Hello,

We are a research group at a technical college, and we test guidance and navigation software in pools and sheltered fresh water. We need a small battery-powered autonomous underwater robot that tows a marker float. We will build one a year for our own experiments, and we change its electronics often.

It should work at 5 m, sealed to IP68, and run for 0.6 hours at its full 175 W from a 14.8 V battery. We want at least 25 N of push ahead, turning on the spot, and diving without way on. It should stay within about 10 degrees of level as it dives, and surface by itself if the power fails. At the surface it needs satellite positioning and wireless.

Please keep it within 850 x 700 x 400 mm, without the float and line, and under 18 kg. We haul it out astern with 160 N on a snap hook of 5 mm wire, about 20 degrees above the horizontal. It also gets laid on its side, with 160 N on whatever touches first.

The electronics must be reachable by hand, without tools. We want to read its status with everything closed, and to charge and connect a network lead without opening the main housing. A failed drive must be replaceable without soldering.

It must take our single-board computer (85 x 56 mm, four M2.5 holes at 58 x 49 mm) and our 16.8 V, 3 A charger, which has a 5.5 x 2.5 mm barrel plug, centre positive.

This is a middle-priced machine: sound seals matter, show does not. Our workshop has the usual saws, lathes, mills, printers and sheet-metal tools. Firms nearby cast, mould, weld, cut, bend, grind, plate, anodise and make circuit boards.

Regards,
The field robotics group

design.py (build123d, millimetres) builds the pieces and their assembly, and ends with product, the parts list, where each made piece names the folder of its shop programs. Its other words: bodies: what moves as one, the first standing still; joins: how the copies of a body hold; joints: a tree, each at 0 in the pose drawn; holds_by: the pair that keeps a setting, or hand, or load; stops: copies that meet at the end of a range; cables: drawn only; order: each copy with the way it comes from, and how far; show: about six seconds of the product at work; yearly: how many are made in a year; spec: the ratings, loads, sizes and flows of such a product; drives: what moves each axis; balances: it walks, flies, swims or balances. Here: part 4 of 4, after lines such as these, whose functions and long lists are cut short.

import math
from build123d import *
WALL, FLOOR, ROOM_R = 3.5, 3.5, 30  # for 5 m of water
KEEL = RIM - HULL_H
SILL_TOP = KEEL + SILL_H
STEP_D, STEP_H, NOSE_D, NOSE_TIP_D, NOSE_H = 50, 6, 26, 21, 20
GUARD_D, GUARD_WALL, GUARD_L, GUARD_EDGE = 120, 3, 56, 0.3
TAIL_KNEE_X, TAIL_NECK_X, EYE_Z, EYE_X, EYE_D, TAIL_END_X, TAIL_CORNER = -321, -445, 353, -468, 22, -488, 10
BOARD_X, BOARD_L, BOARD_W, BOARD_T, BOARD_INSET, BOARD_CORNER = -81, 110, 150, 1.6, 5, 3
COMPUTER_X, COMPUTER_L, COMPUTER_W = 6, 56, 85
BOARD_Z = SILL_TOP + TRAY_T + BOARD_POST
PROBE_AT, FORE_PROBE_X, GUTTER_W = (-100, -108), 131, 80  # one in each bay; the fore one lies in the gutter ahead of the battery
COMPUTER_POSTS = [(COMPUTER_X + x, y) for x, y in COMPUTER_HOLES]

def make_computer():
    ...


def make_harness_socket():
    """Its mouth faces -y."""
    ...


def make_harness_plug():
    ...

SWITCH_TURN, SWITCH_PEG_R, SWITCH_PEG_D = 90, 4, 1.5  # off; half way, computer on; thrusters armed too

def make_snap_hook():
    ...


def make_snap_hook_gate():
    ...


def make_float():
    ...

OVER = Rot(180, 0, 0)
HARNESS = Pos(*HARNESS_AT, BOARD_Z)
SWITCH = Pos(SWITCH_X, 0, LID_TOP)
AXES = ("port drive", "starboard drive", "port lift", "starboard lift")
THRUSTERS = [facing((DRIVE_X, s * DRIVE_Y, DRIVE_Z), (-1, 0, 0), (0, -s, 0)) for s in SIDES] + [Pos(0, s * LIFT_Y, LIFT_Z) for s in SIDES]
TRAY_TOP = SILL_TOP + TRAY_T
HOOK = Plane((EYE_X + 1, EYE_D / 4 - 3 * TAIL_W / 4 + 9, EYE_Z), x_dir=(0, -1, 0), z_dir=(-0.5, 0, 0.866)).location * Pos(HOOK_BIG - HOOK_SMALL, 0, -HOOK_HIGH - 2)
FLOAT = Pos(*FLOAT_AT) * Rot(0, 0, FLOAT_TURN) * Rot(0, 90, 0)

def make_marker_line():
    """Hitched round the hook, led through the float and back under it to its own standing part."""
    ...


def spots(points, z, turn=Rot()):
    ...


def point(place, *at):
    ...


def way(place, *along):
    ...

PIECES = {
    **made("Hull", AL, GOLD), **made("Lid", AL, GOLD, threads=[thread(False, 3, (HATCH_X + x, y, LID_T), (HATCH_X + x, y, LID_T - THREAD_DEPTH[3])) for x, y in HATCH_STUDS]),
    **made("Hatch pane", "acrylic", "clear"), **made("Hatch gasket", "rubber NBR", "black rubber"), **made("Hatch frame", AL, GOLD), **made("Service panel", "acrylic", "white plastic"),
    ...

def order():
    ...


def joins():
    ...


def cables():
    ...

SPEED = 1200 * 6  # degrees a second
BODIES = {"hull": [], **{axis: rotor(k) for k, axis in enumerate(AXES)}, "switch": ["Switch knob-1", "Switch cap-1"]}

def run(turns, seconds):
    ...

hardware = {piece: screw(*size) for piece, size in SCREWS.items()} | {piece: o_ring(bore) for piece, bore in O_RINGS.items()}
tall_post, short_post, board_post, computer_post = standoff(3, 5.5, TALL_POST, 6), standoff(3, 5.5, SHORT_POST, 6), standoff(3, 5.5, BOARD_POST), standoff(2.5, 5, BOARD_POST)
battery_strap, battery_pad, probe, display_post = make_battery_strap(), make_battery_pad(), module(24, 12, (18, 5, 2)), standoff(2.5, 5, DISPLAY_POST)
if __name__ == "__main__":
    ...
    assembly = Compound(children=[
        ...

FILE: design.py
        *[p * computer_post for p in spots(COMPUTER_POSTS, TRAY_TOP)],  # Computer standoff
        *[p * hardware["Computer post screw"] for p in spots(COMPUTER_POSTS, SILL_TOP, OVER)],  # Computer post screw
        Pos(COMPUTER_X, 0, BOARD_Z) * make_computer(),  # Computer-1
        *[p * hardware["Computer screw"] for p in spots(COMPUTER_POSTS, BOARD_Z + BOARD_T)],  # Computer screw
        HARNESS * make_harness_socket(),  # Harness socket-1
        HARNESS * make_harness_plug(),  # Harness plug-1
        Pos(*PROBE_AT, KEEL + FLOOR) * probe,  # Leak probe-1
        Pos(FORE_PROBE_X, 0, KEEL + FLOOR) * Rot(0, 0, -90) * probe,  # Leak probe-2
        HOOK * make_snap_hook(),  # Snap hook-1
        HOOK * make_snap_hook_gate(),  # Snap hook gate-1
        FLOAT * make_float(),  # Float-1
        Pos(0, 0, 0) * make_marker_line(),  # Marker line-1
    ])

product = {
    "name": "Flat-hulled autonomous underwater robot",
    "yearly": 1,
    "pieces": PIECES,
    "bodies": BODIES,
    "joins": joins(),
    "joints": [
        *[{"name": axis, "type": "hinge", "on": "hull", "moves": axis, "at": point(t, 0, 0, 0), "axis": way(t, 0, 0, 1)} for axis, t in zip(AXES, THRUSTERS)],
        {"name": "main switch", "type": "hinge", "on": "hull", "moves": "switch", "at": point(SWITCH, 0, 0, 0), "axis": [0, 0, 1], "range": [0, SWITCH_TURN], "holds_by": ["Switch knob-1", "Switch body-1"]},  # its own detent
    ],
    "stops": [{"joint": "main switch", "at": angle, "between": ["Switch knob-1", "Switch body-1"]} for angle in (0, SWITCH_TURN)],
    "drives": [{"joint": axis, "by": [f"Gearhead-{k + 1}", f"Motor shaft-{k + 1}"], "rated": 0.25, "peak": 0.5, "speed": SPEED, "brake": False} for k, axis in enumerate(AXES)],
    "balances": True,  # it swims
    # Rails. Battery: 14.8 V, 10 Ah pack, 40 A, by 4 mm leads and an XT60 plug to the drive board's 30 A fuse.
    # Main switch: three leads, to a socket of a series of its own. At off, MOSFETs cut both rails and the pack feeds nothing; half way the logic rail is on; at the end the thruster rail may be enabled, so one step back stops the drives.
    # Thruster rail: 14.8 V, 11 A running and 28 A peak, through two MOSFETs that need both the switch and the controller, and charge its capacitors with 5 A.
    # Each motor (12 V by PWM at 31 kHz, 3.5 A running) has a MOSFET bridge with a dead time, a shunt amplifier and comparator that chop it at 7 A, and an 8 mm cable of two 1 mm2 cores through two glands.
    # Its 10 A fuse guards cable and plug against a failed bridge, and carries 35 per cent of its rating in running and 70 at the limit. The controller reads each shunt, and stops a fouled motor after 2 s over 4.5 A.
    # Its cores end in a plug with screw terminals at the board and in push-on receptacles at the motor, so a cable draws out of either gland without solder.
    # Logic rail: 5 V, 2 A from a step-down converter behind its own fuse and MOSFET, for the controller, the sensors and the computer.
    # Depth sensor: four-core I2C lead to a keyed socket. Satellite receiver, compass, inertial unit and display: one I2C bus through the loom. Leak probes: three cores each, to inputs of their own.
    # Computer: 5 V, a serial link and the controller's reset from the board; the wireless adapter on its USB, with a coaxial lead to the antenna; the network socket on its own lead.
    # Charging socket: 5 A, centre plus, for a 16.8 V 3 A charger; two leads, a plug and a 5 A fuse to the pack's protection board. Loom and harness plug: switch 3 poles, I2C 4, USB 5, network 4, charging 4.
    "cables": cables(),
    "order": order(),
    "show": [
        {"move": {"main switch": SWITCH_TURN / 2}, "seconds": 0.4}, {"move": {"main switch": SWITCH_TURN}, "seconds": 0.4},
        run((0, 0, 3, -3), 1.2), run((5, -5, 5, -5), 1.8), run((8, -2, 6, -6), 1.2), run((10, -4, 3, -3), 1.3)],
    "spec": {"grams": 14800, "volts": 14.8, "watts": 175, "ip": 68, "run_hours": 0.6,  # the mass is an estimate from the displacement
             "loads": [{"on": "Tail-1", "newtons": 160, "way": [-0.94, 0, 0.35], "at": [EYE_X, 0, EYE_Z]},  # hauled out by its eye
                       {"on": "Guard-1", "newtons": 160, "way": [0, -1, 0], "at": point(THRUSTERS[0], -GUARD_D / 2, 0, STEP_H + GUARD_L / 2)}]},  # laid on its side
}
